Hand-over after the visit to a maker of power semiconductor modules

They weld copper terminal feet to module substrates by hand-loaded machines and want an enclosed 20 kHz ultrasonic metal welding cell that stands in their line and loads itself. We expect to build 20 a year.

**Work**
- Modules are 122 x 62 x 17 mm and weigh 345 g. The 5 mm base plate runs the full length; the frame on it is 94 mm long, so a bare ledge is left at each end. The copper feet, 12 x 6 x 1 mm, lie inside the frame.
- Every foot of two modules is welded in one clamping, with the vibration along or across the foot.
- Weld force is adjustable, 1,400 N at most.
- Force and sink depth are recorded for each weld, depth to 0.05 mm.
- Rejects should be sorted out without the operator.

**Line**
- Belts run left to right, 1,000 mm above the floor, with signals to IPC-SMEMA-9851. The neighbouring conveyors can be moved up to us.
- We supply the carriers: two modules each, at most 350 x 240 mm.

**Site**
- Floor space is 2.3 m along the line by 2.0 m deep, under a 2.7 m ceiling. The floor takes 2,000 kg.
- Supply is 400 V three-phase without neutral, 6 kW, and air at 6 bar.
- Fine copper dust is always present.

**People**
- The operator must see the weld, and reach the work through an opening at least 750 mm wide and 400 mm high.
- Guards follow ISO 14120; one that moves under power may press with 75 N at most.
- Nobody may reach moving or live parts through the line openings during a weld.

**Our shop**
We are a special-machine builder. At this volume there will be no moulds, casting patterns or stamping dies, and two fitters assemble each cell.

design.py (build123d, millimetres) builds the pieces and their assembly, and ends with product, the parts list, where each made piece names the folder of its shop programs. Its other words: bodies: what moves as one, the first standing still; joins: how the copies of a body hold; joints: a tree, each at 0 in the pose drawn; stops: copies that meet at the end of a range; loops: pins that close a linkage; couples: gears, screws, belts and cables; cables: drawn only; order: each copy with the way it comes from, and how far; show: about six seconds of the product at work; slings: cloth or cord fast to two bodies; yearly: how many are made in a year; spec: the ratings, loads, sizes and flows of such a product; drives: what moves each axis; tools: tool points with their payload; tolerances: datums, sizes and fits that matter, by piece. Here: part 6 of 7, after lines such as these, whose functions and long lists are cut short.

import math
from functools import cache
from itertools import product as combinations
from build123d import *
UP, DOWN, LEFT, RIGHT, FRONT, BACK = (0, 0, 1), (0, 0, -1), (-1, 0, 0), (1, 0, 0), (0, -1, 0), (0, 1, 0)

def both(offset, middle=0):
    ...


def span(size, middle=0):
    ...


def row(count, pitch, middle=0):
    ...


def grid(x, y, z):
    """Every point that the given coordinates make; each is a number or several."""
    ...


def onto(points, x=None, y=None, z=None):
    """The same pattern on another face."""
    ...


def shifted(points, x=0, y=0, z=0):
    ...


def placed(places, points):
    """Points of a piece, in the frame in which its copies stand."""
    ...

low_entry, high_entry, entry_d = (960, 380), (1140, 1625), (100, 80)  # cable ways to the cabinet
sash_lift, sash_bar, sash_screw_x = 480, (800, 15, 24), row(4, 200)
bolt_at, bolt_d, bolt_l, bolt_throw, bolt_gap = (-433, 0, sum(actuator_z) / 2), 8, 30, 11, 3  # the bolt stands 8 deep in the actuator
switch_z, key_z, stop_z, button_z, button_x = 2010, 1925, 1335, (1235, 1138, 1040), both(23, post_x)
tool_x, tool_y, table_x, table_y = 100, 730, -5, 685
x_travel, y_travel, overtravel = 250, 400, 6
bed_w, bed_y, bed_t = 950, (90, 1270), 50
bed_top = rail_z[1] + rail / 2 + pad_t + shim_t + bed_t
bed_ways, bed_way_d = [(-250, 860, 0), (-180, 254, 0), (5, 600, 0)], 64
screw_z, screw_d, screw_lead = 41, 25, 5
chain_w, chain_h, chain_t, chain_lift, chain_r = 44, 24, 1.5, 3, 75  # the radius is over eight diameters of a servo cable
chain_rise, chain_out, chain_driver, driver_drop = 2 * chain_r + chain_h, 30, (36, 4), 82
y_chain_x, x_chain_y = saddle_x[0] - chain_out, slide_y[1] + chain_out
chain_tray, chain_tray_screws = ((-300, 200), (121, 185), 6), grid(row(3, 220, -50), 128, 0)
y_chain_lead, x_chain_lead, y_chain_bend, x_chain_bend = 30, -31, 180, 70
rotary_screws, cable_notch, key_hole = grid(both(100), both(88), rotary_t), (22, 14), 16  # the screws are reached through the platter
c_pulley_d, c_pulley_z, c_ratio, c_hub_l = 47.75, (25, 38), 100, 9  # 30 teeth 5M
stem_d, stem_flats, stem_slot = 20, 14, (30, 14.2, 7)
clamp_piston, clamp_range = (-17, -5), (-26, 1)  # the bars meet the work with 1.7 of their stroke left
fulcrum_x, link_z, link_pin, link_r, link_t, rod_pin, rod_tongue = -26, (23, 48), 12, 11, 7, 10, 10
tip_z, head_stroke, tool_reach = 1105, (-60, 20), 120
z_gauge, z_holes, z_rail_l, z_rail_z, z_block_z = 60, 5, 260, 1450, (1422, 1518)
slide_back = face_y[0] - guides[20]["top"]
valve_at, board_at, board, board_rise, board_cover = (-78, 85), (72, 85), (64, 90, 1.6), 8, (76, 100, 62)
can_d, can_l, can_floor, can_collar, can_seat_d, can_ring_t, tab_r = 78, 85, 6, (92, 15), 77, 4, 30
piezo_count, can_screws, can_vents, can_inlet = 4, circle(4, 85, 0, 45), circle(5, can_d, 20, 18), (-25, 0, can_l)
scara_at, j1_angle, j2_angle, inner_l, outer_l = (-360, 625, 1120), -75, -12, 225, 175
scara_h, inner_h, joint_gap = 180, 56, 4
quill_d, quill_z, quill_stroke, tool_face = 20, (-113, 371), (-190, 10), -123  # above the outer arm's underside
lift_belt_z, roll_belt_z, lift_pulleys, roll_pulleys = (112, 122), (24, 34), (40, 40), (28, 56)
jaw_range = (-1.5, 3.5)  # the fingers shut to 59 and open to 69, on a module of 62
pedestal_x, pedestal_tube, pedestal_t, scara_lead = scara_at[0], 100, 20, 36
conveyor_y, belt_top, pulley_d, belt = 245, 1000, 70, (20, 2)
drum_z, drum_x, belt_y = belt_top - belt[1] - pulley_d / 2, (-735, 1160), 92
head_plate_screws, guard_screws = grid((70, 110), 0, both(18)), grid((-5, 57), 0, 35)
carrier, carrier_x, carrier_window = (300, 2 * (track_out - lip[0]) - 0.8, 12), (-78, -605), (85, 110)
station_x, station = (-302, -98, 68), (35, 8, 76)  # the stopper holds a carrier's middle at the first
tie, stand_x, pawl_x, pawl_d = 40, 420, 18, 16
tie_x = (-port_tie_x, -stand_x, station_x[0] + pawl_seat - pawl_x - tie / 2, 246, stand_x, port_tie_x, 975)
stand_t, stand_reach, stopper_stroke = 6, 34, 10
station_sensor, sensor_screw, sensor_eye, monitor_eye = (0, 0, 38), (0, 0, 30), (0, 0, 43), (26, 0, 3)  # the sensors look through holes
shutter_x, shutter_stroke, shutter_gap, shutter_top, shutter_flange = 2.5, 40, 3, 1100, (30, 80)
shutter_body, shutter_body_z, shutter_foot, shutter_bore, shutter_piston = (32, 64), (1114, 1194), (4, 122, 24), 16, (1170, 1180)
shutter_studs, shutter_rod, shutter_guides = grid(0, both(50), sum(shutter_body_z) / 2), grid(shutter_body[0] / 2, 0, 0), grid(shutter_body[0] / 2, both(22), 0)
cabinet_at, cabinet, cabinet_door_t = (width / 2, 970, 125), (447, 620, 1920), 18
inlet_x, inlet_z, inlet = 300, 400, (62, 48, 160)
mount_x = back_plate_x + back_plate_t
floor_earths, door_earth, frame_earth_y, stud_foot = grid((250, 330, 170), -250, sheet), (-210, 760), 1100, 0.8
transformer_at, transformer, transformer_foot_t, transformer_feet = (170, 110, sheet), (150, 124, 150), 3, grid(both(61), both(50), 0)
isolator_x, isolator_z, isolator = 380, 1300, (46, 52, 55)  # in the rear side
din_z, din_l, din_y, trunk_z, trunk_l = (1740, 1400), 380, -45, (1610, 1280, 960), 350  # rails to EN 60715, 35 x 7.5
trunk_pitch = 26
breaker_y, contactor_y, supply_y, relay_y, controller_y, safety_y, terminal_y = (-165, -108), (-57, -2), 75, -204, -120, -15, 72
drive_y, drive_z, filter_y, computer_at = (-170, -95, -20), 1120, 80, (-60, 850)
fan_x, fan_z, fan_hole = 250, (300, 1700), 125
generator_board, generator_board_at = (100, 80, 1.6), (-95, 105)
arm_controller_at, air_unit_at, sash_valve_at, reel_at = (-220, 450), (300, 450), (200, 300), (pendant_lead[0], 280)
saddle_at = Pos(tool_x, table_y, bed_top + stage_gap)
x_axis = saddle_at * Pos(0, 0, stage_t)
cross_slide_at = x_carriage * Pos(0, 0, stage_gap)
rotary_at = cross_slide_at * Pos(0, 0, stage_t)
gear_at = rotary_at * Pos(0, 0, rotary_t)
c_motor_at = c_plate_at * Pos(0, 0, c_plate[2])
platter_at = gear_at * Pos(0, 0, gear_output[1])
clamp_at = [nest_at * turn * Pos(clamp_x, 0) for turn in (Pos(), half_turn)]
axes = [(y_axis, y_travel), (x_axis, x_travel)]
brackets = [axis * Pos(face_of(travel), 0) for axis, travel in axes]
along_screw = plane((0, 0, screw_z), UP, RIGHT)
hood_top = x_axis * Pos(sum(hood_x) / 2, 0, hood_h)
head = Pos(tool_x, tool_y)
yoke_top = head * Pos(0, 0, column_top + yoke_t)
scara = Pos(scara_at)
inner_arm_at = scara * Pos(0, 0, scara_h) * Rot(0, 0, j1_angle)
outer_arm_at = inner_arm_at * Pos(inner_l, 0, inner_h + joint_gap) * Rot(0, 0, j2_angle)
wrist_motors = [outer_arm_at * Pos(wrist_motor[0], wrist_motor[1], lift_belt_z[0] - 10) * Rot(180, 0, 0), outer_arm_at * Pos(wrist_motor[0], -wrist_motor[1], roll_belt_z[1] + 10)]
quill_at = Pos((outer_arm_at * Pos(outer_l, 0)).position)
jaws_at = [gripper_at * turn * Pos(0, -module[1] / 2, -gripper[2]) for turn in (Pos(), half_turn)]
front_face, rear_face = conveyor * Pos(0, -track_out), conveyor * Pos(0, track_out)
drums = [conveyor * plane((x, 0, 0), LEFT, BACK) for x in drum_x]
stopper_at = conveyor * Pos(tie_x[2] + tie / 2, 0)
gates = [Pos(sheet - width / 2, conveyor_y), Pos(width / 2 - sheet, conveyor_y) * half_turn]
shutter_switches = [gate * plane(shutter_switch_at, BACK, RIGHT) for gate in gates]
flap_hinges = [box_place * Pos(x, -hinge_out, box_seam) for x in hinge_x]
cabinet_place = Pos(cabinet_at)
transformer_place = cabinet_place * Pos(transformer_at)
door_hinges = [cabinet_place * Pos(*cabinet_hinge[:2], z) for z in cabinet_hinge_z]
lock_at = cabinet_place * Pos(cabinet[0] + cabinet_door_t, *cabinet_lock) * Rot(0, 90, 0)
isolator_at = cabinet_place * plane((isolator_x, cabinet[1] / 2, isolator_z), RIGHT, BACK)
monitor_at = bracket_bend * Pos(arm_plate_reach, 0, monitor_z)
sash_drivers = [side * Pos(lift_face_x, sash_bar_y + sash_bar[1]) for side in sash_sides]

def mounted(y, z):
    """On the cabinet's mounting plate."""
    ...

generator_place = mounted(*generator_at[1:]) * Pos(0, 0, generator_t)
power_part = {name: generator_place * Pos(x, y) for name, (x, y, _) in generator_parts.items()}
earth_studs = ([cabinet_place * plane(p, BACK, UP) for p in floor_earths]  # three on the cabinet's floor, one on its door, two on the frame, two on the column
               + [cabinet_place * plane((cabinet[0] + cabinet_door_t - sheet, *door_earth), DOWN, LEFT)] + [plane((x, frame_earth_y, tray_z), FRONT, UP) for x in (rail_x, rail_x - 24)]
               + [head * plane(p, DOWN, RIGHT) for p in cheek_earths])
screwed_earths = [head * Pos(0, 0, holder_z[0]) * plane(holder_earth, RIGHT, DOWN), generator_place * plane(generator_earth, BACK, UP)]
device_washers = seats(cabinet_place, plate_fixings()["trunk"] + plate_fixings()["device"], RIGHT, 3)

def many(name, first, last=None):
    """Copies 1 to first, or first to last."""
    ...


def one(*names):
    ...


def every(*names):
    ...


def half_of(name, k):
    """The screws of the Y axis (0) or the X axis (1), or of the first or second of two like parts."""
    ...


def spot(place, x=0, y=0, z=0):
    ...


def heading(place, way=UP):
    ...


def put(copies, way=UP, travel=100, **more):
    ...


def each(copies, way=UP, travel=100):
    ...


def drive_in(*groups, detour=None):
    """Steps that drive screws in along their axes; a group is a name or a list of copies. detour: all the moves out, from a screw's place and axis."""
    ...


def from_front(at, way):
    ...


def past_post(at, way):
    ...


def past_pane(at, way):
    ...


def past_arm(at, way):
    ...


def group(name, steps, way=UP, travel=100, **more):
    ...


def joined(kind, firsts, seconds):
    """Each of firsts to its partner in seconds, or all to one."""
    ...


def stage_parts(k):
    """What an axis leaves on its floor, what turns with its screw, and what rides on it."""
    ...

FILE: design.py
def stage_steps(k):
    n, axis = k + 1, "YX"[k]
    motor, idle = heading(axes[k][0], RIGHT), heading(axes[k][0], LEFT)
    screw_unit = [
        put([f"{axis} ball screw-1", f"{axis} ball nut-1"]), put(f"Nut housing-{n}", motor, 420), *drive_in(half_of("Nut screw", k)), put(f"Bearing cover-{n}", motor, 90),
        put([f"Fixed bearing inner ring-{n}", f"Fixed bearing outer ring-{n}"], motor, 80), put(f"Motor bracket-{n}", motor, 80), *drive_in(half_of("Cover screw", k)),
        put(f"Lock nut-{n}", motor, 110), put(f"Coupling-{n}", motor, 90), put([f"Table servo-{n}", f"Table servo rotor-{n}"], motor, 50), *drive_in(half_of("Servo screw", k)),
        put([f"Floating bearing inner ring-{n}", f"Floating bearing outer ring-{n}"], idle, 30), put(f"End block-{n}", idle, 30),
        put(many("Buffer", 4 * k + 1, 4 * k + 2), idle, 10), put(many("Buffer", 4 * k + 3, 4 * n), motor, 10)]
    return [put(many(f"{axis} riser", 2), UP, 30), put(many("Dowel", 4 * k + 1, 4 * n), UP, 65), put(many(f"{axis} guide rail", 2), UP, 30), *drive_in(f"{axis} rail screw"),
            put(many(f"{axis} guide block", 2), motor, 600), put(many("Rail brake", 2 * k + 1, 2 * n), motor, 460), put(many(f"{axis} guide block", 3, 4), motor, 420),
            put(many("Limit switch", 2 * k + 1, 2 * n), UP, 30), *drive_in(half_of("Limit switch screw", k)), *group(f"{axis} screw", screw_unit, UP, 100), *drive_in(half_of("Support screw", k)),
            put(many(f"{axis} end plate", 2), UP, 110), *drive_in(half_of("End plate screw", k))]


stack = (one("Welding tool", "Sonotrode", "Booster", "Front mass", "Bolt sleeve", "Back mass", "Converter can", "Can ring", "Converter socket", "Cooling elbow") + many("Stack stud", 2) + many("Piezo ring", piezo_count)
         + many("Electrode", piezo_count + 1) + many("Can O-ring", 2) + every("Tool screw", "Converter bolt", "Can screw"))
sides = list(enumerate(("right", "left"), 1))
bodies = {
    "frame": one("Bed"),
    "Y stage": stage_parts(0)[2] + stage_parts(1)[0] + one("Saddle", "Motor hood", "Intensifier", "Chain tray", "Chain driver", "Y drag chain", "Y front bellows", "Y rear bellows", "X right bellows") + ["Chain bracket-2"]
               + every("Hood screw", "Intensifier screw", "Chain tray screw") + many("Chain screw", 3, 6) + half_of("Chain driver screw", 0),
    "X stage": (stage_parts(1)[2] + one("Cross slide", "Rotary base", "C gear case", "C motor plate", "C servo", "C belt", "Rotary union stem", "Brake seat", "Ring brake", "Seal ring", "Lip seal", "X drag chain", "X left bellows")
                + ["Chain driver-2", "Brake elbow-1", "Port O-ring-7"] + many("Chain screw", 7, 8) + half_of("Chain driver screw", 1) + many("Washer", 17, 20)
                + every("Rotary base screw", "Gear screw", "C servo screw", "Motor plate screw", "Ring screw")),
    "Y screw": stage_parts(0)[1],
    "X screw": stage_parts(1)[1],
    "platter": (one("C flexspline", "Platter", "Rotary union", "Nest", "Relieved pin") + ["Dowel-9"] + many("Work clamp", 2) + many("Gallery plug", 2) + many("Port O-ring", 6) + many("Power module", 2)
                + every("Platter screw", "Union screw", "Nest screw", "Work clamp screw")),
    "C input": one("C wave generator", "C gear pulley"),
    "C rotor": one("C servo rotor", "C motor pulley"),
    **{f"{side} clamp {name}": [f"Work clamp {name}-{n}"] for n, side in sides for name in ("piston", "link")},
    **{f"{side} clamp lever": [f"Work clamp lever-{n}", f"Clamp bar-{n}"] + half_of("Jaw screw", n - 1) for n, side in sides},
    "head": (stack + one("Head slide", "Stack holder", "Counter bearing", "Stack saddle", "Stack cap", "Force piston", "Load cell", "Floating joint", "Push rod", "Scale reader", "Key pin", "Cooling nozzle")
             + many("Z guide block", 4) + many("Stop nut", 3) + ["Earth lug-9"] + half_of("Earth screw", 0) + half_of("Scale screw", 1)
             + every("Z block screw", "Holder screw", "Load cell screw", "Counter bearing screw", "Saddle screw", "Stack cap screw", "Stop rod")),
    "inner arm": one("Inner arm") + many("Arm flexspline", 2),
    "J1 rotor": ["Arm rotor-1"],
    "outer arm": one("Outer arm", "Arm cover", "Lift belt", "Roll belt") + ["Arm gear case-2", "Arm stator-2"] + many("Quill motor", 2) + many("Quill bearing", 3),
    "J2 rotor": ["Arm rotor-2"],
    "spline nut": one("Spline nut"),
    "roll rotor": one("Roll rotor"),
    "ball nut": one("Quill ball nut"),
    "lift rotor": one("Lift rotor"),
    "quill": one("Quill", "Gripper adapter", "Gripper") + many("Key pin", 2, 4) + ["Power module-6"] + every("Flange screw", "Gripper screw"),  # the module is held by the fingers' friction
    "front jaw": ["Gripper jaw-1", "Finger-1"] + half_of("Finger screw", 0),
    "rear jaw": ["Gripper jaw-2", "Finger-2"] + half_of("Finger screw", 1),
    "idler drum": one("Idler shaft") + many("Belt pulley", 2) + many("Drum bearing inner ring", 2) + half_of("Pulley set screw", 0),
    "drive drum": one("Drive shaft", "Gearmotor hollow shaft", "Hub set screw") + many("Belt pulley", 3, 4) + many("Drum bearing inner ring", 3, 4) + half_of("Pulley set screw", 1),
    "first carrier": ["Carrier-1"] + many("Power module", 3, 4),
    "second carrier": ["Carrier-2", "Power module-5"],
    "stopper pawl": one("Stopper pawl"),
    "sash": (one("Sash pane", "Sash bar", "Lock actuator") + many("Sash driver", 2) + many("Sash cylinder carriage", 2) + many("Pane sleeve", 4)
             + every("Sash screw", "Sash driver screw")),
    **{f"{end} shutter": [f"Shutter-{n}", f"Shutter cylinder rod-{n}"] + half_of("Shutter screw", n - 1) for n, end in ((1, "infeed"), (2, "outfeed"))},
    "door bolt": one("Door lock bolt"),
    "flap": one("Box flap", "Flap armature") + many("Flap hinge leaf", 2) + many("Clinch nut", 17, 20) + half_of("Hinge screw", 1) + every("Armature screw"),
    "cabinet door": one("Cabinet door", "Cabinet lock") + many("Hinge socket half", 3) + ["Ring nut-10", "Weld stud-10", "Earth lug-4", "Stud nut-10"],
    "lock cam": one("Lock insert", "Lock cam", "Cam screw"),
}

posts = one("Left post", "Left rear post", "Right post", "Right rear post")
din_devices = [many("Circuit breaker", 2) + many("Contactor", 2) + one("24 V supply"), one("Conveyor relay", "Machine controller", "Safety controller", "Terminal strip")]
box_sides = one("Box flange", "Box end")
# Welds are MAG fillets, TIG on sheet, and drawn arcs on studs. Screws in the head, table, arm and drums, and all set screws, go in with thread lock.
# Those of the sash have a nylon patch instead, as thread lock cracks polycarbonate.
# "glue" is acrylic foam tape under trims, rating plate, sill strip, safety edge, keeper and upper pane, and hook-and-loop tape at the bellows' ends, which peel off for service
joins = (
    joined("weld", many("Foot plate", 4), posts) + joined("weld", many("Post cap", 4), posts)
    + [[f"{name}-{side + 1}", end, "weld"] for name in ("Tray rail", "Side rail", "Roof rail") for side in (0, 1) for end in posts[2 * side:2 * side + 2]]
    + [[copy, end, "weld"] for copy in many("Front rail", 2) + one("Header", "Sill") for end in posts[::2]]
    + [[copy, end, "weld"] for copy in many("Rear rail", 2) + one("Rear header") for end in posts[1::2]]
    + [[copy, end, "weld"] for copy in many("Bearer", 3) for end in many("Side rail", 2)] + [["Roof bearer-1", "Roof-1", "weld"]]
    + [[copy, end, "weld"] for copy in one("Box post", "Cabinet post") for end in ("Side rail-2", "Roof rail-2")]
    + joined("weld", many("Bed pad", 6), 2 * many("Bearer", 3)) + joined("weld", many("Panel lug", 2), posts[::2])
    + [[copy, cheek, "weld"] for copy in one("Column foot", "Back web", "Front web", "Throat rib", "Column top", "Face plate") for cheek in many("Cheek", 2)]
    + joined("weld", one("Back web", "Front web"), "Column foot-1") + joined("weld", one("Back web", "Front web"), "Throat rib-1") + joined("weld", one("Pedestal foot", "Pedestal top"), "Pedestal tube-1")
    + [[copy, side, "weld"] for copy in one("Box shell", "Bin shelf") + many("Lid bar", 2) for side in box_sides]
    + joined("weld", many("Cabinet lid", 2) + many("Plate rail", 2) + many("Hinge pin half", 3), "Cabinet shell-1") + joined("weld", many("Hinge socket half", 3), "Cabinet door-1")
    + joined("glue", one("Left trim", "Right trim", "Rating plate", "Sill strip", "Safety edge", "Lock actuator"), one("Left post", "Right post", "Left lower wall", "Sill", "Bottom bar", "Sash pane"))
    + joined("weld", many("Weld stud", 18), 3 * ["Plate rail-1"] + 3 * ["Plate rail-2"] + 3 * ["Cabinet lid-2"] + ["Cabinet door-1"] + 2 * ["Tray rail-2"] + 2 * ["Cheek-2"] + 4 * ["Cabinet lid-2"])
    + joined("weld", many("Weld stud", 19, 22), 2 * one("Left wall") + 2 * one("Right wall"))
    + joined("press", many("Clinch nut", 30), 4 * one("Left wall") + 2 * one("Front panel") + 10 * one("Cabinet shell") + 4 * one("Box flap") + 10 * one("Equipment tray"))
    + joined("press", many("Dowel", 11) + many("Column dowel", 2), 4 * one("Bed") + 4 * one("Saddle") + one("Platter") + 2 * one("Pedestal top") + 2 * one("Bed"))  # m6, driven into H7 holes
    + joined("press", many("Key pin", 4) + one("Track key pin"), one("Stack saddle") + 3 * one("Gripper adapter") + ["Cross tie-2"])
    + joined("press", many("Floating bearing inner ring", 2), one("Y ball screw", "X ball screw"))
    + joined("press", many("Drum bearing inner ring", 4), 2 * one("Idler shaft") + 2 * one("Drive shaft")) + joined("press", one("Lip seal", "Relieved pin"), one("Seal ring", "Platter"))
    + joined("clamp", 2 * many("Coupling", 2), one("Y ball screw", "X ball screw") + many("Table servo rotor", 2))
    + joined("clamp", one("C gear pulley", "C motor pulley", "Ring light", "Stack cap"), one("C wave generator", "C servo rotor", "Camera", "Booster"))
    + joined("clamp", din_devices[0], "DIN rail-1") + joined("clamp", din_devices[1], "DIN rail-2")
    + [[f"{name} bellows-1", end, "glue"] for name, *ends in (("Y front", "Y end plate-1", "Saddle-1"), ("Y rear", "Y end plate-2", "Saddle-1"),
                                                             ("X right", "X end plate-1", "Cross slide-1"), ("X left", "X end plate-2", "Cross slide-1")) for end in ends]
    + joined("snap", one("Y drag chain", "X drag chain"), many("Chain bracket", 2)) + [["Upper pane-1", "Transom-1", "glue"]]
    + joined("snap", one("Lower grommet", "Upper grommet"), "Cabinet shell-1") + joined("press", one("Tower bush", "Sill sleeve"), ["Post cap-3", "Sill-1"])
    + joined("snap", many("Post grommet", 2) + one("Monitor grommet", "Duct grommet", "Pendant bush"), one("Right post", "Left post", "Right post", "Column top", "Front panel"))
    + joined("rests", many("Power module", 5), 2 * one("Nest") + 2 * ["Carrier-1"] + ["Carrier-2"]) + joined("rests", many("Reject bin", 2), "Bin shelf-1") + [["Pendant-1", "Pendant hook-1", "rests"]]
)


def joint(name, kind, on, moves, place, way=UP, limits=None, **more):
    return {"name": name, "type": kind, "on": on, "moves": moves, "at": spot(place), "axis": heading(place, way), **({"range": list(limits)} if limits else {}), **more}


x_range, y_range = span(x_travel + 2 * overtravel, tool_x - table_x), span(y_travel + 2 * overtravel, tool_y - table_y)
carrier_range = (drum_x[0] - carrier_x[1], drum_x[1] - carrier_x[0])  # from one conveyor of the line to the next
feed, drum_travel = station_x[0] - carrier_x[1], math.pi * (pulley_d + 2 * belt[1]) / 360
joints = [
    joint("Y", "slide", "frame", "Y stage", saddle_at, BACK, y_range),
    joint("X", "slide", "Y stage", "X stage", cross_slide_at, RIGHT, x_range),
    joint("C", "hinge", "X stage", "platter", platter_at, UP, (-180, 180)),
    joint("Z", "slide", "frame", "head", head * Pos(0, slide_back, z_rail_z), UP, head_stroke),
    joint("Y screw", "hinge", "frame", "Y screw", brackets[0] * along_screw),
    joint("X screw", "hinge", "Y stage", "X screw", brackets[1] * along_screw),
    joint("C input", "hinge", "X stage", "C input", gear_at),
    joint("C rotor", "hinge", "X stage", "C rotor", c_motor_at),
    *[joint(f"{side} clamp", "slide", "platter", f"{side} clamp piston", clamp_at[n - 1], UP, clamp_range) for n, side in sides],
    *[joint(f"{side} lever", "hinge", f"{side} clamp piston", f"{side} clamp lever", clamp_at[n - 1] * Pos(0, 0, link_z[1]), BACK) for n, side in sides],
    *[joint(f"{side} link", "hinge", "platter", f"{side} clamp link", clamp_at[n - 1] * Pos(fulcrum_x, 0, link_z[0]), BACK) for n, side in sides],
    joint("J1", "hinge", "frame", "inner arm", inner_arm_at, UP, both(142, -j1_angle)),
    joint("J2", "hinge", "inner arm", "outer arm", outer_arm_at, UP, both(145, -j2_angle)),
    joint("J4", "hinge", "outer arm", "spline nut", quill_at, UP, both(720)),
    joint("J3", "slide", "spline nut", "quill", quill_at, UP, quill_stroke),
    joint("J1 rotor", "hinge", "frame", "J1 rotor", inner_arm_at),
    joint("J2 rotor", "hinge", "outer arm", "J2 rotor", outer_arm_at),
    joint("ball nut", "hinge", "outer arm", "ball nut", quill_at * Pos(0, 0, lift_belt_z[0])),
    joint("lift rotor", "hinge", "outer arm", "lift rotor", wrist_motors[0], DOWN),
    joint("roll rotor", "hinge", "outer arm", "roll rotor", wrist_motors[1]),
    joint("front jaw", "slide", "quill", "front jaw", jaws_at[0], FRONT, jaw_range),
    joint("rear jaw", "slide", "quill", "rear jaw", jaws_at[1], FRONT, jaw_range),
    joint("conveyor", "hinge", "frame", "drive drum", drums[1]),
    joint("idler", "hinge", "frame", "idler drum", drums[0]),
    joint("first carrier", "slide", "frame", "first carrier", Pos(carrier_x[0], conveyor_y, belt_top), RIGHT, carrier_range, lifts_off=True, comes_out=True),
    joint("second carrier", "slide", "frame", "second carrier", Pos(carrier_x[1], conveyor_y, belt_top), RIGHT, carrier_range, lifts_off=True, comes_out=True),
    joint("stopper", "slide", "frame", "stopper pawl", stopper_at * Pos(pawl_x, 0), UP, (0, stopper_stroke)),
    joint("infeed shutter", "slide", "frame", "infeed shutter", gates[0] * Pos(shutter_rod[0][0], 0, shutter_body_z[0]), DOWN, (0, shutter_stroke), after={"conveyor": feed / drum_travel}),
    joint("outfeed shutter", "slide", "frame", "outfeed shutter", gates[1] * Pos(shutter_rod[0][0], 0, shutter_body_z[0]), DOWN, (0, shutter_stroke)),
    joint("door bolt", "slide", "frame", "door bolt", Pos(bolt_at), FRONT, (0, bolt_throw)),
    joint("sash", "slide", "frame", "sash", sash_drivers[0], UP, (0, sash_lift), after={"door bolt": bolt_throw}),
    joint("flap", "hinge", "frame", "flap", flap_hinges[0], RIGHT, (0, 183), holds_by=["Flap catch-1", "Box flap-1"]),
    joint("cabinet door", "hinge", "frame", "cabinet door", door_hinges[1], DOWN, (0, 121), lifts_off=True),
    joint("cabinet lock", "hinge", "cabinet door", "lock cam", lock_at, UP, (0, 90), holds_by=["Cabinet lock-1", "Lock insert-1"]),
]

loops = [{"between": [f"{side} clamp lever", f"{side} clamp link"], "at": spot(clamp_at[n - 1], fulcrum_x, 0, link_z[1]), "axis": heading(clamp_at[n - 1], BACK)} for n, side in sides]
couples = [
    {"follows": "Y screw", "drive": "Y", "ratio": 360 / screw_lead, "between": one("Y ball screw", "Y ball nut"), "unit": True},
    {"follows": "X screw", "drive": "X", "ratio": -360 / screw_lead, "between": one("X ball screw", "X ball nut"), "unit": True},
    {"follows": "C input", "drive": "C", "ratio": -c_ratio, "between": one("C wave generator", "C flexspline"), "unit": True},
    {"follows": "C rotor", "drive": "C input", "between": one("C motor pulley", "C gear pulley"), "belt": "C belt-1"},
    {"follows": "J1 rotor", "drive": "J1", "ratio": -50, "between": ["Arm rotor-1", "Arm flexspline-1"], "unit": True},
    {"follows": "J2 rotor", "drive": "J2", "ratio": 50, "between": ["Arm rotor-2", "Arm flexspline-2"], "unit": True},
    {"follows": "ball nut", "drive": "J3", "ratio": -360 / 20, "between": one("Quill ball nut", "Quill"), "unit": True},  # it also turns with J4, so that the quill keeps its height
    {"follows": "lift rotor", "drive": "ball nut", "between": one("Lift rotor", "Quill ball nut"), "belt": "Lift belt-1"},
    {"follows": "roll rotor", "drive": "J4", "between": one("Roll rotor", "Spline nut"), "belt": "Roll belt-1"},
    {"follows": "idler", "drive": "conveyor", "between": ["Belt pulley-1", "Belt pulley-3"], "belt": "Conveyor belt-1"},
    # The carriers ride on the belts by friction; at the stopper the belts slip under them
    {"follows": "first carrier", "drive": "conveyor", "ratio": drum_travel, "between": ["Belt pulley-3", "Carrier-1"], "belt": "Conveyor belt-1"},
    {"follows": "second carrier", "drive": "conveyor", "ratio": drum_travel, "between": ["Belt pulley-4", "Carrier-2"], "belt": "Conveyor belt-2"},
]


def drive(name, by, rated, peak, speed, brake=False, **more):
    return {"joint": name, "by": by, "rated": rated, "peak": peak, "speed": speed, "brake": brake, **more}


drives = [
    drive("Y", ["Table servo-1", "Table servo rotor-1"], 2700, 8000, 250, True),  # 2.4 N m on a lead of 5, at 90%
    drive("X", ["Table servo-2", "Table servo rotor-2"], 2700, 8000, 250, True),
    drive("C", one("C servo", "C servo rotor"), 95, 280, 180, True),  # 1.27 N m through 100:1, at 75%
    drive("Z", one("Force cylinder", "Force piston"), 1400, 1650, 100, True),  # 1 bar under the piston outweighs the head: 50 N at 0.56 bar, 900 N at 3.3 bar, 1400 N at 4.9 bar
    *[drive(f"{side} clamp", [f"Work clamp-{n}", f"Work clamp piston-{n}"], 12000, 12000, 20) for n, side in sides],  # 160 bar on 804 mm2, less spring and seals
    drive("J1", ["Arm stator-1", "Arm rotor-1"], 25, 56, 720),
    drive("J2", ["Arm stator-2", "Arm rotor-2"], 25, 56, 780),
    drive("J3", ["Quill motor-1", "Lift rotor-1"], 85, 250, 1800, True, **{"with": "J4"}),
    drive("J4", ["Quill motor-2", "Roll rotor-1"], 0.6, 1.8, 3000),
    drive("front jaw", ["Gripper-1", "Gripper jaw-1"], 140, 140, 100),
    drive("rear jaw", ["Gripper-1", "Gripper jaw-2"], 140, 140, 100),
    drive("conveyor", one("Conveyor gearmotor", "Gearmotor hollow shaft"), 5.3, 10, 330),
    drive("stopper", one("Stopper", "Stopper pawl"), 100, 120, 100),
    *[drive(f"{end} shutter", [f"Shutter cylinder-{n}", f"Shutter cylinder rod-{n}"], 20, 60, 150, True) for n, end in ((1, "infeed"), (2, "outfeed"))],  # its spring shuts it, and air opens it
    drive("sash", one("Sash cylinder", "Sash cylinder carriage"), 112, 112, 300, True),  # two pistons of 201 mm2 and a weight of 47 N: even with no friction, 2.8 bar lift it with 65 N, and 0.5 bar shut it with 68 N
    drive("door bolt", one("Door lock", "Door lock bolt"), 10, 10, 100),
]

frame_steps = [
    put(posts[:1]), put(["Tray rail-1", "Side rail-1", "Roof rail-1"], BACK), put(posts[1:2], BACK),
    put(many("Front rail", 2) + many("Rear rail", 2) + many("Bearer", 3) + one("Header", "Rear header", "Sill"), RIGHT),
    put(["Tray rail-2", "Side rail-2", "Roof rail-2"], RIGHT), put(posts[2:], RIGHT), put(one("Box post", "Cabinet post"), RIGHT), put(many("Bed pad", 6)), put(many("Panel lug", 2), FRONT),
    put(many("Post cap", 4)), put(many("Foot plate", 4), DOWN, 30), *group("feet", [put(many("Levelling foot", 4)), put(many("Foot nut", 4), UP, 90)], DOWN, 80)]
platter_steps = [
    put("Platter-1"), put(["Dowel-9", "Relieved pin-1"], UP, 20),  # the nest's pins are pressed in on the bench, with an anvil under the platter's rim
    put("Gallery plug-1", RIGHT, 50), put("Gallery plug-2", LEFT, 50)]
rotary_steps = [
    put("Rotary base-1"), put(one("C gear case", "C flexspline", "C wave generator"), UP, 40), *drive_in("Gear screw"), put("C gear pulley-1", DOWN, 50),
    *group("C motor", [put("C motor plate-1"), put(one("C servo", "C servo rotor"), UP, 40), *drive_in("C servo screw"), put("C motor pulley-1", DOWN, 30)], UP, 40),
    {"put": one("C belt"), "in_place": "wound"},  # looped over the flanges with the motor slid in; the motor is then drawn out to 40 N a strand, and its screws are tightened
    put(many("Washer", 17, 20), UP, 10), *drive_in("Motor plate screw"), *each(one("Brake seat") + ["Port O-ring-7"] + one("Ring brake"), UP, 50), put("Brake elbow-1", RIGHT, 10),
    *group("seal", [put("Seal ring-1"), put("Lip seal-1", DOWN, 20)], UP, 50),
    *drive_in("Ring screw"), *group("platter", platter_steps, UP, 45), *drive_in("Platter screw"),
    put(many("Port O-ring", 2), UP, 10), put(one("Rotary union", "Rotary union stem"), UP, 150), *drive_in("Union screw")]
fixture_steps = [
    put(many("Port O-ring", 3, 6), UP, 10), put("Nest-1", UP, 20), *drive_in("Nest screw"), put(many("Power module", 2), UP, 20),
    put(many("Clamp bar", 2), UP, 20), *[put([f"Work clamp{name}-{n}" for name in ("", " piston", " link", " lever")], UP, 90) for n in (1, 2)], *drive_in("Work clamp screw", "Jaw screw")]
stack_steps = [
    put("Front mass-1"), put("Bolt sleeve-1", BACK, 30), *each([f"{name}-{k + 1}" for k in range(piezo_count + 1) for name in ("Electrode", "Piezo ring")][:-1] + one("Back mass"), BACK, 40), *drive_in("Converter bolt"),
    *each(["Can O-ring-2", "Converter can-1"], BACK, 100), *each(["Can O-ring-1", "Can ring-1"], FRONT, 70), *drive_in("Can screw"), put(one("Converter socket", "Cooling elbow"), BACK, 20),
    *each(["Stack stud-2", "Booster-1", "Stack stud-1", "Sonotrode-1", "Welding tool-1"], FRONT, 30), *drive_in("Tool screw")]
slide_steps = [
    put("Stack holder-1"), put("Head slide-1"), *drive_in("Holder screw"), put("Load cell-1"), *drive_in("Load cell screw"), put("Floating joint-1", UP, 30),
    *group("stack saddle", [put("Stack saddle-1"), put("Key pin-1", UP, 20)], DOWN), *drive_in("Saddle screw"),
    put("Counter bearing-1", DOWN), *drive_in("Counter bearing screw"), put("Earth lug-9", DOWN, 10), *drive_in(half_of("Earth screw", 0)), put("Scale reader-1", RIGHT), *drive_in(half_of("Scale screw", 1))]
column_steps = [
    put("Column foot-1"), put("Cheek-1"), put(one("Back web", "Front web"), RIGHT), put("Throat rib-1", RIGHT), put("Cheek-2", RIGHT), put("Column top-1"), put("Face plate-1", FRONT),
    *each([many("Weld stud", 13, 14), many("Earth lug", 7, 8), many("Stud nut", 13, 14)], RIGHT, 20),
    put(many("Z guide rail", 2), FRONT), *drive_in("Z rail screw"), put(many("Z guide block", 4)[::2], UP, 230), put(many("Z guide block", 4)[1::2], UP, 130), put("Linear scale-1", FRONT), *drive_in(half_of("Scale screw", 0)),
    *group("slide", slide_steps, FRONT, 200), *drive_in("Z block screw"), put("Push rod-1", UP, 30), put(one("Force cylinder", "Force piston"), UP, 30),
    *drive_in("Stop rod"), put("Stop nut-3", UP, 150), put("Yoke-1", UP, 120), *drive_in("Yoke screw", "Ram screw"),
    *each(many("Stop nut", 2), UP, 40), *group("camera", [put("Camera mount-1"), put("Camera-1", DOWN), *drive_in("Camera screw"), put("Ring light-1", DOWN, 30)], FRONT),
    put("Pressure regulator-1", FRONT), *drive_in("Side block screw"), put("Valve terminal-1"), *drive_in("Valve screw"), put(many("Board spacer", 4)), put("Valve board-1"), *drive_in(half_of("Board screw", 0)),
    put("Board cover-1"), *drive_in("Board cover screw"), *group("stack", stack_steps, path=[[0, 0, -50], [0, -450, 0]]), put("Stack cap-1", DOWN, 60), *drive_in("Stack cap screw"), put("Cooling nozzle-1", DOWN, 10)]
scara_parts = (one("Arm base", "Inner arm", "Outer arm", "Arm cover", "Lift rotor", "Roll rotor", "Lift belt", "Roll belt", "Quill ball nut", "Spline nut", "Quill") + many("Quill bearing", 3)
               + [copy for name in ("Arm gear case", "Arm flexspline", "Arm stator", "Arm rotor", "Quill motor") for copy in many(name, 2)])
arm_steps = [
    put(scara_parts), *group("adapter", [put("Gripper adapter-1"), put("Key pin-2", UP, 15), put(many("Key pin", 3, 4), DOWN, 15)], DOWN, 30), *drive_in("Flange screw"),
    *group("gripper", [put(one("Gripper") + many("Gripper jaw", 2)), put("Finger-1", FRONT, 30), put("Finger-2", BACK, 30), *drive_in("Finger screw")], DOWN, 30),
    *drive_in("Gripper screw"), put("Power module-6", DOWN, 30)]


def drum_steps(k):
    """The idler's drum (0) or the drive's (1), between its head plates."""
    shaft, nut_plates = one("Idler shaft", "Drive shaft")[k], (["Nut plate-1", "Nut plate-4"], many("Nut plate", 2, 3))[k]
    front_plate, rear_plate = (["Left head plate-1", "Right head plate-2"], ["Right head plate-1", "Left head plate-2"])[k]
    drum = [put(shaft), put(f"Belt pulley-{2 * k + 1}", FRONT), put(f"Belt pulley-{2 * k + 2}", BACK, 150), *drive_in(half_of("Pulley set screw", k)),
            *[put([f"Drum bearing {ring} ring-{2 * k + n}" for ring in ("inner", "outer")], way, 70) for n, way in ((1, FRONT), (2, BACK))]]
    screws = [copy for n, copy in enumerate(every("Head plate screw")) if f"Nut plate-{n // len(head_plate_screws) + 1}" in nut_plates]
    return [put(nut_plates, (LEFT, RIGHT)[k]), put(front_plate, FRONT), *group(f"drum {k + 1}", drum, path=[[0, 12, 0], [0, 0, 120]]), put(rear_plate, BACK), *drive_in(screws)]


conveyor_steps = [
    put("Front track-1"), put(many("Cross tie", len(tie_x)), BACK), put("Rear track-1", BACK), *drive_in("Tie screw"), put("Track key pin-1", UP, 20), put(one("Stopper", "Stopper pawl")), *drive_in("Stopper screw"),
    put(many("Port frame", 2), DOWN, 150), *drive_in("Port frame screw"), put("Shutter switch-1", RIGHT, 15), put("Shutter switch-2", LEFT, 15),
    *drum_steps(0), put(many("Sensor bracket", 3), FRONT), *drive_in("Sensor bracket screw")]
door_steps = [
    put("Sash pane-1"), put("Sash bar-1", BACK), put(many("Pane sleeve", 4), FRONT, 10), *drive_in("Sash screw"), put("Lock actuator-1", BACK, 20),
    put("Left stile-1", LEFT), put("Right stile-1", RIGHT), put("Bottom bar-1", DOWN), put("Safety edge-1", FRONT, 40), put("Transom-1", FRONT),
    put("Upper pane-1", UP, 560), put("Top bar-1"), put(many("Door clip", 6), FRONT), *drive_in("Clip screw")]
box_steps = [
    put("Box shell-1"), put("Box flange-1", LEFT), put("Bin shelf-1", RIGHT), put(many("Lid bar", 2), RIGHT), put("Box end-1", RIGHT)]
generator_steps = [
    put("Generator base-1", RIGHT), put(one("Heat sink", "DC link", "Series choke", "Output transformer", "Compensating coil", "Gate driver", "Measuring transformer", "Discharge resistor"), RIGHT), *drive_in("Power part screw"), put("Half bridge-1", RIGHT), *drive_in("Bridge screw"),
    put(many("Board spacer", 5, 8), RIGHT), put("Generator board-1", RIGHT), *drive_in(half_of("Board screw", 1)), put("Earth lug-10", RIGHT), *drive_in(half_of("Earth screw", 1)), put("Generator cover-1", RIGHT, 150)]
plate_steps = [
    put("Mounting plate-1"), put(many("DIN rail", 2) + many("Trunking", 3) + many("Servo drive", 3) + one("Line filter", "Computer"), RIGHT),
    put(many("Device washer", len(device_washers)), RIGHT, 10), *drive_in("DIN rail screw", "Device screw"),
    *each(din_devices[0] + din_devices[1], BACK, 420), *group("generator", generator_steps, RIGHT), *drive_in("Generator screw")]
cabinet_steps = [
    put("Cabinet shell-1"), put(many("Plate rail", 2), RIGHT, 450), put("Cabinet lid-1"), put("Cabinet lid-2", DOWN), put(many("Hinge pin half", 3), FRONT),
    put(many("Weld stud", 6), RIGHT, 20), put(many("Weld stud", 7, 9) + many("Weld stud", 15, 18), UP, 20),
    put(many("Clinch nut", 7, 8), BACK, 20), put(many("Clinch nut", 9, 16), FRONT, 20), put(one("Lower grommet", "Upper grommet"), RIGHT, 20), put("Supply inlet-1", FRONT), *drive_in("Inlet screw"),
    put(one("Filter fan", "Outlet filter"), BACK), *drive_in("Filter screw")]


def gate_steps(k):
    """A side wall's studs, with its shutter and cylinder."""
    n, inward = k + 1, heading(gates[k], RIGHT)
    return [put(many("Weld stud", 19 + 2 * k, 20 + 2 * k), inward, 20), put([f"Shutter cylinder-{n}", f"Shutter cylinder rod-{n}"], inward, 20),
            *each([many("Washer", 25 + 2 * k, 26 + 2 * k), many("Stud nut", 19 + 2 * k, 20 + 2 * k)], inward, 20), put(f"Shutter-{n}", inward, 40), *drive_in(half_of("Shutter screw", k))]


panel_devices = [one("Mode switch", "Mode switch handle"), one("Key switch", "Key"), one("Stop button", "Start button", "White button") + many("Grey button", 2) + many("Blue button", 2)]

order = [
    *frame_steps, *each([many("Weld stud", 11, 12), many("Earth lug", 5, 6), many("Stud nut", 11, 12)], UP, 20),
    *group("tray", [put("Equipment tray-1"), put(many("Clinch nut", 21, 30), DOWN, 20)], path=[[0, 0, 5], [-1300, 0, 0]]), *drive_in("Tray screw"),
    put(one("Arm controller", "Air unit", "Sash valve", "Pendant reel"), LEFT, 1100), *drive_in("Equipment screw"), put(many("Bed shim", 6), UP, 10),
    {"put": one("Bed"), "path": [[0, 0, 5], [0, -1300, 0]]}, *drive_in("Bed screw"),
    *stage_steps(0), put("Chain bracket-1"), *drive_in(many("Chain screw", 2)), put("Y drag chain-1"), put("Saddle-1"), *drive_in(half_of("Block screw", 0), half_of("Housing screw", 0)),
    put("Chain driver-1"), *drive_in(half_of("Chain driver screw", 0), many("Chain screw", 3, 4)), put(one("Y front bellows", "Y rear bellows")), put("Chain tray-1"), *drive_in("Chain tray screw"),
    *stage_steps(1), put("Chain bracket-2"), *drive_in(many("Chain screw", 5, 6)), put("X drag chain-1"), put("Cross slide-1"), *drive_in(half_of("Block screw", 1), half_of("Housing screw", 1)),
    put("Chain driver-2"), *drive_in(half_of("Chain driver screw", 1), many("Chain screw", 7, 8)),
    put(one("X right bellows", "X left bellows")), *group("hood", [put("Motor hood-1"), put("Intensifier-1", DOWN), *drive_in("Intensifier screw")], UP, 120), *drive_in("Hood screw"),
    *group("rotary axis", rotary_steps), *drive_in("Rotary base screw"), *fixture_steps,
    put(many("Conveyor stand", 2)), *drive_in("Stand screw"),
    *group("shelf", [put("Shelf-1"), put(many("Calibration gauge", 2) + one("Sample tray", "Measuring amplifier")), *drive_in("Shelf item screw")], LEFT, 1200),
    *drive_in(every("Shelf screw")[:2]), {"put": every("Shelf screw")[2:], "path": [[0, -13, 0], [-1200, 0, 0]]}, put("Machine light-1", LEFT), *drive_in("Lamp screw"),
    *group("column", column_steps, path=[[0, 0, 25], [0, 700, 0]]), *drive_in("Column screw"), put(many("Column dowel", 2), UP, 55), put("Cable duct-1"), *drive_in("Duct screw"), put("Duct grommet-1", UP, 30),
    put("Left trim-1", FRONT), *group("controls", [put("Right trim-1"), put(many("Legend plate", 8), FRONT), *each(panel_devices, FRONT, 60), put(many("Ring nut", 9), BACK, 60)], FRONT),
    *group("pedestal", each(one("Pedestal foot", "Pedestal tube", "Pedestal top"))), *drive_in("Pedestal screw"), put(many("Dowel", 10, 11), UP, 20),
    put("Reject tray-1", FRONT, 60), *drive_in("Reject tray screw"),
    *group("arm", arm_steps, path=[[0, 0, 20], [-500, 0, 0]]), *drive_in("Arm screw", detour=past_arm),
    *group("conveyor", conveyor_steps, path=[[0, 0, 50], [2000, 0, 0]]), *drive_in("Conveyor screw"), *group("right wall", [put("Right wall-1"), *gate_steps(1)], RIGHT, 680), put("Right lower wall-1", RIGHT),
    *drum_steps(1), {"put": many("Conveyor belt", 2), "in_place": "wound"},  # the belts are drawn round the drums and finger-spliced
    *group("left wall", [put("Left wall-1"), put(many("Clinch nut", 4), RIGHT, 20), put("Port plate-1", LEFT), *drive_in("Port screw"), *gate_steps(0)], LEFT, 250), put("Left lower wall-1", LEFT),
    put(many("Frame shim", 12), RIGHT, 30), put(many("Frame shim", 13, 24), LEFT, 30), *drive_in("Wall screw", detour=past_post), put(many("Post grommet", 2), BACK, 15),
    put("Rating plate-1", LEFT), put(many("Carrier sensor", 3) + one("Belt monitor"), FRONT), *drive_in("Sensor screw"),
    put(many("Carrier", 2), UP, 30), put(many("Power module", 3, 5), UP, 20),
    put("Belt guard-1", DOWN), *drive_in("Belt guard screw"), put("Conveyor guard-1", UP, 130), put("Code reader-1", BACK), *drive_in("Guard screw"), put("Guard knob-1", FRONT, 20),
    put(one("Conveyor gearmotor", "Gearmotor hollow shaft"), BACK, 70), *drive_in("Gearmotor screw", "Hub set screw"),
    *[put([f"Sash cylinder-{n}", f"Sash cylinder carriage-{n}"], way, 30) for n, way in ((1, RIGHT), (2, LEFT))], *drive_in("Lift screw"),
    *group("door", door_steps, FRONT), put(many("Frame shim", 25, 38), FRONT, 40), *drive_in("Door screw", detour=past_pane), put("Sill sleeve-1", DOWN),
    put(many("Sash driver", 2), BACK, 40), *drive_in("Sash driver screw"),
    *group("front panel", [put("Front panel-1"), put(many("Clinch nut", 5, 6), BACK, 20), put("Pendant hook-1", FRONT), *drive_in("Hook screw"), put("Pendant bush-1", FRONT, 15)], FRONT), *drive_in("Front panel screw"),
    put("Sill strip-1", FRONT), put(one("Door lock", "Door lock bolt"), FRONT), *drive_in("Door lock screw"),
    *group("side box", box_steps + [put("Flap lock-1", FRONT), *drive_in("Flap lock screw", detour=from_front), put(many("Flap catch", 2), FRONT), *drive_in("Catch screw", detour=from_front)], RIGHT, 650), put(many("Washer", 4), RIGHT, 10), *drive_in("Box screw"),
    {"put": one("Flap rail"), "path": [[0, 5, 0], [0, 0, 80], [0, -100, 0]]}, *drive_in("Flap rail screw", "Small rail screw"), put("Box lid-1"), *drive_in("Lid screw"), put(many("Reject bin", 2), FRONT, 340),
    *group("flap", [put("Box flap-1"), put(many("Clinch nut", 17, 20) + one("Flap armature"), BACK, 20), *drive_in("Armature screw")], FRONT),
    *[put([f"Fixed hinge leaf-{n}", f"Flap hinge leaf-{n}"], FRONT) for n in (1, 2)], *drive_in("Hinge screw"),
    put("Monitor bracket-1", FRONT), *drive_in("Monitor bracket screw"), put("Monitor grommet-1", FRONT, 25), put(one("Monitor", "Monitor screen"), heading(monitor_at, FRONT)), *drive_in("Monitor screw"),
    {"put": one("Pendant", "Pendant screen", "Pendant keypad", "Pendant stop button", "Pendant strap"), "path": [[0, 0, 19], [0, -100, 0]]},
    *group("cabinet", cabinet_steps, RIGHT), put(many("Washer", 5, 10), RIGHT, 10), *drive_in("Cabinet screw"),
    *group("mounting plate", plate_steps, RIGHT, 450), put(many("Washer", 11, 16), RIGHT, 15), put(many("Stud nut", 6), RIGHT, 15),
    *[{"put": copies, "path": [[0, 0, 40], [400, 0, 0]]} for copies in (one("Arm transformer"), many("Earth lug", 3), many("Stud nut", 7, 9))],
    *[{"put": copies, "path": [[0, 0, 180], [400, 0, 0]]} for copies in (many("Washer", 21, 24), many("Stud nut", 15, 18))],
    {"put": one("Main switch"), "path": [[0, -50, 0], [200, 0, 0]]}, put("Main switch handle-1", BACK, 20),
    *group("cabinet door", [put("Cabinet door-1"), put(many("Hinge socket half", 3), FRONT), put(one("Cabinet lock", "Lock insert"), RIGHT),
                            *each(["Weld stud-10", "Earth lug-4", "Stud nut-10", "Ring nut-10", "Lock cam-1"], LEFT), *drive_in("Cam screw")], path=[[0, 0, 27], [100, 0, 0]]),
    *group("rear wall", [put("Rear wall-1"), put(one("Air inlet") + many("Line socket", 2), BACK, 20), put(many("Gland nut", 3), FRONT, 20)], BACK), *drive_in("Rear wall screw"), *group("roof", [put("Roof-1"), put("Roof bearer-1", DOWN)]), *drive_in("Roof screw"),
    put("Tower bush-1", UP, 20), put(one("Tower base", "Tower white lamp", "Tower red lamp", "Tower green lamp", "Tower cap")), *drive_in("Tower screw"),
]

# ======== Cables and hoses. Places are in the product's frame.
def cable(kind, *way):
    """Along its corners, each rounded to a little over three diameters or to its fourth number; a body's name holds for the corners after it."""
    (d, finish), corners, body = kind, [], "frame"
    for item in way:
        if isinstance(item, str):
            body = item
        else:
            corners.append((body, Vector(*item[:3]), item[3] if len(item) > 3 else 3.2 * d))
    ways = [(b - a).normalized() for (_, a, _), (_, b, _) in zip(corners, corners[1:])]
    through = [(*corners[0][:2], ways[0])]
    for (body, corner, radius), before, after in zip(corners[1:], ways, ways[1:] + ways[-1:]):
        reach = radius * math.tan(math.radians(before.get_angle(after)) / 2)
        for point, heads in ((corner - before * reach, before), (corner + after * reach, after)):
            if (point - through[-1][1]).length > 1:
                through.append((body, point, heads))
    return {"d": d, "finish": finish, "through": [[body, [round(v, 2) for v in point], [round(v, 3) for v in heads]] for body, point, heads in through]}


def abreast(line, offset):
    """The corners of a line that runs beside another."""
    corners = [Vector(*p) for p in line]
    ways, beside = [(b - a).normalized() for a, b in zip(corners, corners[1:])], [corners[0] + Vector(*offset)]
    for corner, before, after in zip(corners[1:], ways, ways[1:] + ways[-1:]):
        beside.append(beside[-1] + before * ((corner - beside[-1]).dot(before + after) / before.dot(before + after)))
    return [tuple(p) for p in beside]


def leading(start, **moves):
    """Corners from a point on, one coordinate at a time; z2 is a second move in z."""
    corners = [tuple(start)]
    for axis, value in moves.items():
        corners += onto(corners[-1:], **{axis[0]: value})
    return corners


def on(corners, **moves):
    return corners[:-1] + leading(corners[-1], **moves)


mains, cord, hybrid, coax, data, signal = (9, "black rubber"), (7, "black rubber"), (9, "#e07818 plastic"), (8, "#a8a8a8 plastic"), (5, "#b4b4b0 plastic"), (4, "#b4b4b0 plastic")
earth, power_wire, litz, oil_hose = (4, "#b8c820 plastic"), (4, "black rubber"), (1.5, "white plastic"), (6, "black rubber")
main_hose, hose, small_hose = ((d, "#c4d4e4 plastic") for d in (8, 6, 4))

# Terminals in the cabinet: y and z of a device's upper or lower face, and the trunking that it looks at
terminals = {**{f"{name} {k + 1}": (y, din_z[0] - 42, 0) for name, ys in (("breaker", breaker_y), ("contactor", contactor_y)) for k, y in enumerate(ys)},
             **{name: (y, drive_z + 86, 1) for name, y in zip(("drive Y", "drive X", "drive C", "filter"), (*drive_y, filter_y))},
             **{f"{name} {end}": (y, din_z[1] + side * half, int(side < 0)) for name, y, half in (("relay", relay_y, 50), ("plc", controller_y, 50), ("safety", safety_y, 50), ("strip", terminal_y, 28)) for end, side in (("top", 1), ("foot", -1))},
             "supply": (supply_y, din_z[0] - 62, 0), "computer": (computer_at[0], computer_at[1] + 61, 2)}

left_riser, right_riser, bed_gap, roof_lane = 715, 1160, bed_w / 2 + 22, 2025


def trunked(name, slot, lane):
    """From a terminal through a slot into its trunking. Lanes 0 to 3 are for mains; the others lie above and below them."""
    y, z, trunk = terminals[name]
    y = din_y + trunk_pitch * (round((y - din_y) / trunk_pitch) + slot)
    x, aside = (mount_x + 25 + mains[0] * lane, 0) if lane < 4 else (mount_x + 23 + 5 * (lane // 2 - 2), 9 * (-1) ** lane)
    return shifted([(x, y, z), (x, y, trunk_z[trunk] + aside)], *cabinet_at)


def patch(kind, start, end, lane, slots=(0, 0)):
    a, b = trunked(start, slots[0], lane), trunked(end, slots[1], lane)
    return cable(kind, *(a if a[1][2] == b[1][2] else on(a, y=left_riser - 8 * (lane % 2), z=b[1][2])), *b[::-1])


def high_way(start, dy, dz, **moves):
    """On through the upper grommet."""
    return on(on(start, y=high_entry[0] + dy, z=high_entry[1] + dz), **moves)


def low_way(start, dy, dz, **moves):
    """Down beside the generator, and on through the lower grommet."""
    return on(on(start, y=right_riser + 20 + dz / 2, z=low_entry[1] + dz, y2=low_entry[0] + dy), **moves)


def servo_way(k, dy, dz, **moves):
    x, y, z = spot(mounted(drive_y[k], drive_z), 0, -49, 173)
    return on([(x, y, z), (x + 40, y, z), (x + 40, y, z - 400), (x + 40, low_entry[0] + dy, low_entry[1] + 150)], z=low_entry[1] + dz, **moves)


def air_way(dx, level, **moves):
    """From the back of the air unit's valve island."""
    return leading((air_unit_at[0] + dx, air_unit_at[1] + 35, level), **moves)


def roof_way(start, dy, dz, x, z):
    """Up the right wall, and forward under the roof to the post."""
    return high_way(start, dy, dz, x=x, z=z, y=250)


def in_post(x, z, to_z, to_x=None):
    """Inside the right post, behind the contact blocks."""
    return [(x, contact_y + 16, z), (to_x or x, contact_y + 16, to_z), (to_x or x, contact_y, to_z)]


def service_loop(fixed, moving, level):
    """Hangs from the frame at one place and rises to the head at another, both (x, y); it rolls as the head moves."""
    r = math.dist(fixed, moving) / 2
    return [(*fixed, level, r), "head", (*moving, level, r)]


def y_chain(dx, dz, turn_y):
    """Up through the bed, round the Y chain, and out of its moving end to a place behind the table's middle."""
    x, r, middle = tool_x + y_chain_x + dx, chain_r - 0.5 - dz, bed_top + chain_lift + chain_rise / 2
    bend = tool_y - y_chain_bend - r
    return [(x, bed_ways[0][1] - 4 * dz, middle - r), (x, tool_y, middle - r), (x, bend, middle - r, r), "Y stage", (x, bend, middle + r, r), (x, table_y + turn_y, middle + r)]


def x_chain(dy, start_x, turn_x):
    """From the chain tray round the X chain, and out of its moving end to a place left of the table's middle."""
    y, r, middle = table_y + x_chain_y + dy, chain_r - 0.5, saddle_top + chain_tray[2] + chain_lift + chain_rise / 2
    bend = tool_x + x_chain_bend + r
    return [(start_x, y, middle - r), (tool_x, y, middle - r), (bend, y, middle - r, r), "X stage", (bend, y, middle + r, r), (table_x + turn_x, y, middle + r)]


def to_chain(start, dx, dz, turn_y):
    """From the floor below the bed into the Y chain."""
    run = y_chain(dx, dz, turn_y)
    return on(start, x=run[0][0], y=run[0][1]) + run


def along_saddle(start, z, end_x):
    """From the Y chain's moving end to the right, between the rear riser and the X chain."""
    return on(start, x=-200) + grid((-110, end_x), rear_lane, z)


def to_union(dy, z, side, high):
    """From the intensifier along the saddle, round the X chain, and through the rotary base to the foot of the union's stem."""
    start = leading(spot(hood_top, -35, 60, -high), x=405 + high / 4, y=rear_lane, z=z, x2=20 - 2 * dy)
    return ["Y stage", *start, *on(x_chain(dy, 20 - 2 * dy, dy - 105), z=rotary_at.position.Z + cable_notch[1] / 2, x=table_x + 6 * side, y=table_y + (8 if side else stem_d / 2))]


def through_arm(dx, dy):
    """From the pedestal up the hollow shafts of both joints, to just under the cover."""
    line = [spot(scara, z=-40), spot(inner_arm_at, z=inner_h / 2), spot(inner_arm_at, inner_l, 0, inner_h / 2), spot(outer_arm_at, z=140)]
    start, *corners, end = abreast(line, (dx, dy, 0))
    return [(pedestal_x + 2 * dx, scara_at[1] + 2 * dy, scara_at[2] - 140), start, (*start[:2], scara_at[2] + 50), "inner arm", *corners, "outer arm", end]


def arm_lead(dx, dy, z):
    return leading((pedestal_x + 2 * dx, arm_controller_at[1] + 130, z), y=scara_at[1] + 2 * dy)


def in_arm(*corners):
    return placed(outer_arm_at, corners)


def link(kind, place, start, end, over):
    """A loop between two terminals that face the same way."""
    return cable(kind, *placed(place, [start, (*start[:2], over), (*end[:2], over), end]))


saddle_top, contact_y, litz_r, rear_lane = x_axis.position.Z, 45, tab_r - 2, table_y + 129
board_plug = {name: spot(yoke_top * Pos(board_at), x, 32, board_rise + board[2]) for name, x in (("bus", -21), ("light", -7), ("valves", 14))}
generator_plug = {name: spot(generator_place * Pos(generator_board_at), x, y, board_rise + generator_board[2]) for name, x, y in (("bus", -31, 32), ("release", 3, 32), ("bridge", 28, 32), ("feedback", 28, -31))}
inlet_back, sensor_foot = spot(cabinet_place, inlet_x, -cabinet[1] / 2, inlet_z), [spot(front_face, x, -station[1] - 9, station_sensor[2] - 14) for x in station_x]
switch_in, switch_out = (spot(isolator_at, 0, side * isolator[1] / 2, -25) for side in (1, -1))
earth_ends = [spot(place, 18, 0, stud_foot + 2.5) for place in earth_studs] + [spot(place, 18, 0, 2.5) for place in screwed_earths]
primary, core_earth, secondary = placed(transformer_place, grid(row(3, 30), 0, transformer[2]))
switch_ends, shutter_ports = [spot(p, z=50) for p in shutter_switches], [spot(p, shutter_rod[0][0], 0, shutter_body_z[1]) for p in gates]
button_chain = [(button_x[0], z) for z in button_z] + [(button_x[1], z) for z in button_z[::-1]]

# Electrics.
# 400 V 3~, 16 A, 6 kW: inlet, main switch, breaker 1, line filter, two safety contactors in series, then the three servo drives (3 A, 9 A peak) and the generator's DC link (565 V, 7 A).
#   There is no neutral. Breaker 2 feeds the 24 V supply and, from two phases, the arm's transformer (400 to 230 V, 1 kVA, fused 4 A on both sides), which feeds the arm controller (2.2 A).
#   One end of its secondary is earthed. Mains cables have an earth core: all on the 16 A breakers are 2.5 mm2, and the one from the secondary is 1.5 mm2.
#   Earth runs from the inlet to the terminal strip, which sits on the bare mounting plate, from there to studs on the cabinet's door and floor, and from the floor to the transformer and the frame.
#   It runs on from the frame to the column, and in a loop to the stack's holder, so that no current passes the guides or the work.
# 24 V, 20 A, from the supply by way of the terminal strip's fuses: controllers, computer, monitor, fan, light, tower, camera, sensors, both guard locks, valves and both boards.
# Y, X and C motors: one hybrid cable each, with the absolute encoder's pair, from their drives. Their brakes close by springs and are opened by air from the valve island.
# J1 to J4 with their encoders and the brake of J3: one lead each from the arm controller, which also takes the pendant, by way of its reel.
# Conveyor motor, 24 V 2.5 A, 5 A peak, with its encoder: the machine controller's motor terminal, whose power comes only through the conveyor relay (6 A). Limit switches, carrier sensors and buttons hang on its sensor bus.
# Weld head: the valve board (24 V 0.7 A) switches the cylinder's valves, the rod lock, the cooling air and the ring light; scale, load cell amplifier and regulator go to the machine controller, the camera to the computer.
# 20 kHz, 2 kV at most: half bridge, series choke, transformer, compensating coil, coaxial cable, converter. The generator board switches the bridge through an isolated driver and reads the phase through measuring transformers.
#   The return (2 A) is wired all the way: three electrodes, socket shell and can, the cable's screen, and the output transformer's cold end, which is earthed on the generator's base.
#   The discharge resistor lies across the DC link (2 x 470 uF in series), takes 39 W, and brings it under 60 V in 4.4 s.
# Both stop buttons, door lock, flap lock, key and mode switch go to the safety controller. It opens both contactors and the conveyor relay, takes the release from each of the three drives,
#   the arm and the generator, and dumps the air, so that all brakes close and the shutters drop. Only then does it draw the door's bolt.
#   It releases table, head, arm and generator only while both shutter switches see their shutters shut. A shutter opens only to let a carrier through, once these stand still.
#   The flap opens at any time with both shutters shut, and then stops only the conveyor. The line sockets pass "ready" and "carrier available" to the conveyors before and after the cell.
#   The sash moves only while its button is held; the safety edge reverses it, and a stop button blocks it.
# Air, 6 bar: inlet, filter and regulator, dump valve, valve island, then brakes, intensifier, gripper, stopper and shutters. The sash valve branches off ahead of the dump valve, so the door moves with the cell safe.
#   Its two pressures are sealed and limited by relief valves; the full 6 bar, in a line of their own, pilot the check valves that hold the sash.
#   The head's valves get full pressure for the rod lock, the lift and the cooling, and the regulator's for the weld force. 100 l/min through the converter carry off its mean loss of 40 W, 20 K warmer.
# Oil at 160 bar and both vacuum lines end on the still stem of the rotary union. From its flange they run on in drilled ways of platter and nest, with no hose.
cables = [
    # Mains and earth
    cable(mains, *leading(inlet_back, y=690, z=160, x=switch_in[0], y2=switch_in[1], z2=switch_in[2])),
    cable(mains, *on(trunked("breaker 1", 1, 0), y=switch_out[1], x=switch_out[0], z=switch_out[2])),
    patch(mains, "breaker 1", "breaker 2", 1), patch(mains, "breaker 1", "filter", 2, (0, 1)), patch(mains, "filter", "contactor 1", 3), patch(mains, "contactor 1", "contactor 2", 1, (-1, 0)),
    patch(mains, "contactor 2", "drive Y", 1), patch(mains, "drive Y", "drive X", 0), patch(mains, "drive X", "drive C", 1), patch(mains, "breaker 2", "supply", 2),
    cable(mains, *on(trunked("contactor 2", 0, 0), y=left_riser - 20, z=885, y2=power_part["link"].position.Y, z2=spot(power_part["link"], y=42)[2])),
    cable(mains, *on(trunked("breaker 2", -1, 2), y=right_riser + 10, z=330, x=primary[0], y2=primary[1], z2=primary[2])),
    cable(cord, *leading(secondary, z=low_entry[1] - 20, y=low_entry[0] + 30, x=-60, y2=arm_controller_at[1] + 130)),
    cable(earth, *leading(core_earth, z=305, y=790, z2=earth_ends[2][2], y2=earth_ends[2][1])),
    cable(earth, *on(trunked("strip foot", 1, 4), y=left_riser - 30, z=inlet_back[2] - 10, x=inlet_back[0], y2=inlet_back[1])),
    cable(earth, *on(trunked("strip foot", 2, 5), y=left_riser - 38, z=180, y2=790, x=earth_ends[0][0], z2=earth_ends[0][2], y3=earth_ends[0][1])),
    cable(earth, *leading(earth_ends[1], y=low_entry[0] + 34, z=low_entry[1] + 10, x=earth_ends[4][0], z2=earth_ends[4][2], y2=earth_ends[4][1])),
    cable(earth, *leading(earth_ends[7], z=735, x=bed_gap + 10, y=1060, z2=earth_ends[5][2], x2=earth_ends[5][0], y2=earth_ends[5][1])),
    cable(earth, earth_ends[6], *service_loop(earth_ends[6][:2], (earth_ends[6][0], earth_ends[8][1]), 1170), *leading(earth_ends[8], x=earth_ends[6][0])[::-1]),
    cable(earth, *leading(earth_ends[9], z=earth_ends[9][2] + 16, x=earth_ends[9][0] + 72, z2=earth_ends[9][2] + 54, x2=spot(power_part["coil"], z=55)[0])),
    cable(earth, *on(trunked("strip foot", -1, 8), y=left_riser - 46, z=800, x=930), (1000, 720, 690), "cabinet door", *leading(earth_ends[3], z=800)[::-1]),
    # 24 V, bus and stop circuit in the cabinet
    patch(power_wire, "supply", "strip top", 4, (0, -1)), patch(power_wire, "strip top", "plc top", 5, (-1, 2)), patch(power_wire, "strip top", "safety top", 7), patch(power_wire, "strip foot", "computer", 6),
    patch(signal, "safety top", "contactor 1", 8), patch(signal, "safety top", "contactor 2", 10), patch(signal, "safety foot", "plc foot", 8, (0, 2)), patch(data, "computer", "plc foot", 9, (-3, -2)),
    patch(data, "plc foot", "drive Y", 11), patch(data, "drive Y", "drive X", 5, (1, 0)), patch(data, "drive X", "drive C", 5, (1, 0)), patch(signal, "safety foot", "drive C", 7, (0, 1)),
    patch(signal, "safety foot", "drive X", 13, (0, 1)), patch(signal, "safety foot", "drive Y", 15, (0, 1)),
    patch(power_wire, "strip top", "relay top", 14), patch(power_wire, "relay foot", "plc foot", 14, (0, -1)), patch(signal, "safety top", "relay top", 15),
    cable(power_wire, *on(trunked("strip foot", 1, 10), y=right_riser + 40, z=cabinet_at[2] + fan_z[0] + 59, x=cabinet_at[0] + fan_x - 50, y2=cabinet_at[1] + cabinet[1] / 2 - 55)),
    *[cable(signal, *on(trunked(name, 0, lane), y=left_riser + 8, z=875, y2=generator_plug[plug][1], z2=generator_plug[plug][2], x=generator_plug[plug][0]))
      for name, lane, plug in (("strip foot", 13, "bus"), ("safety foot", 12, "release"))],
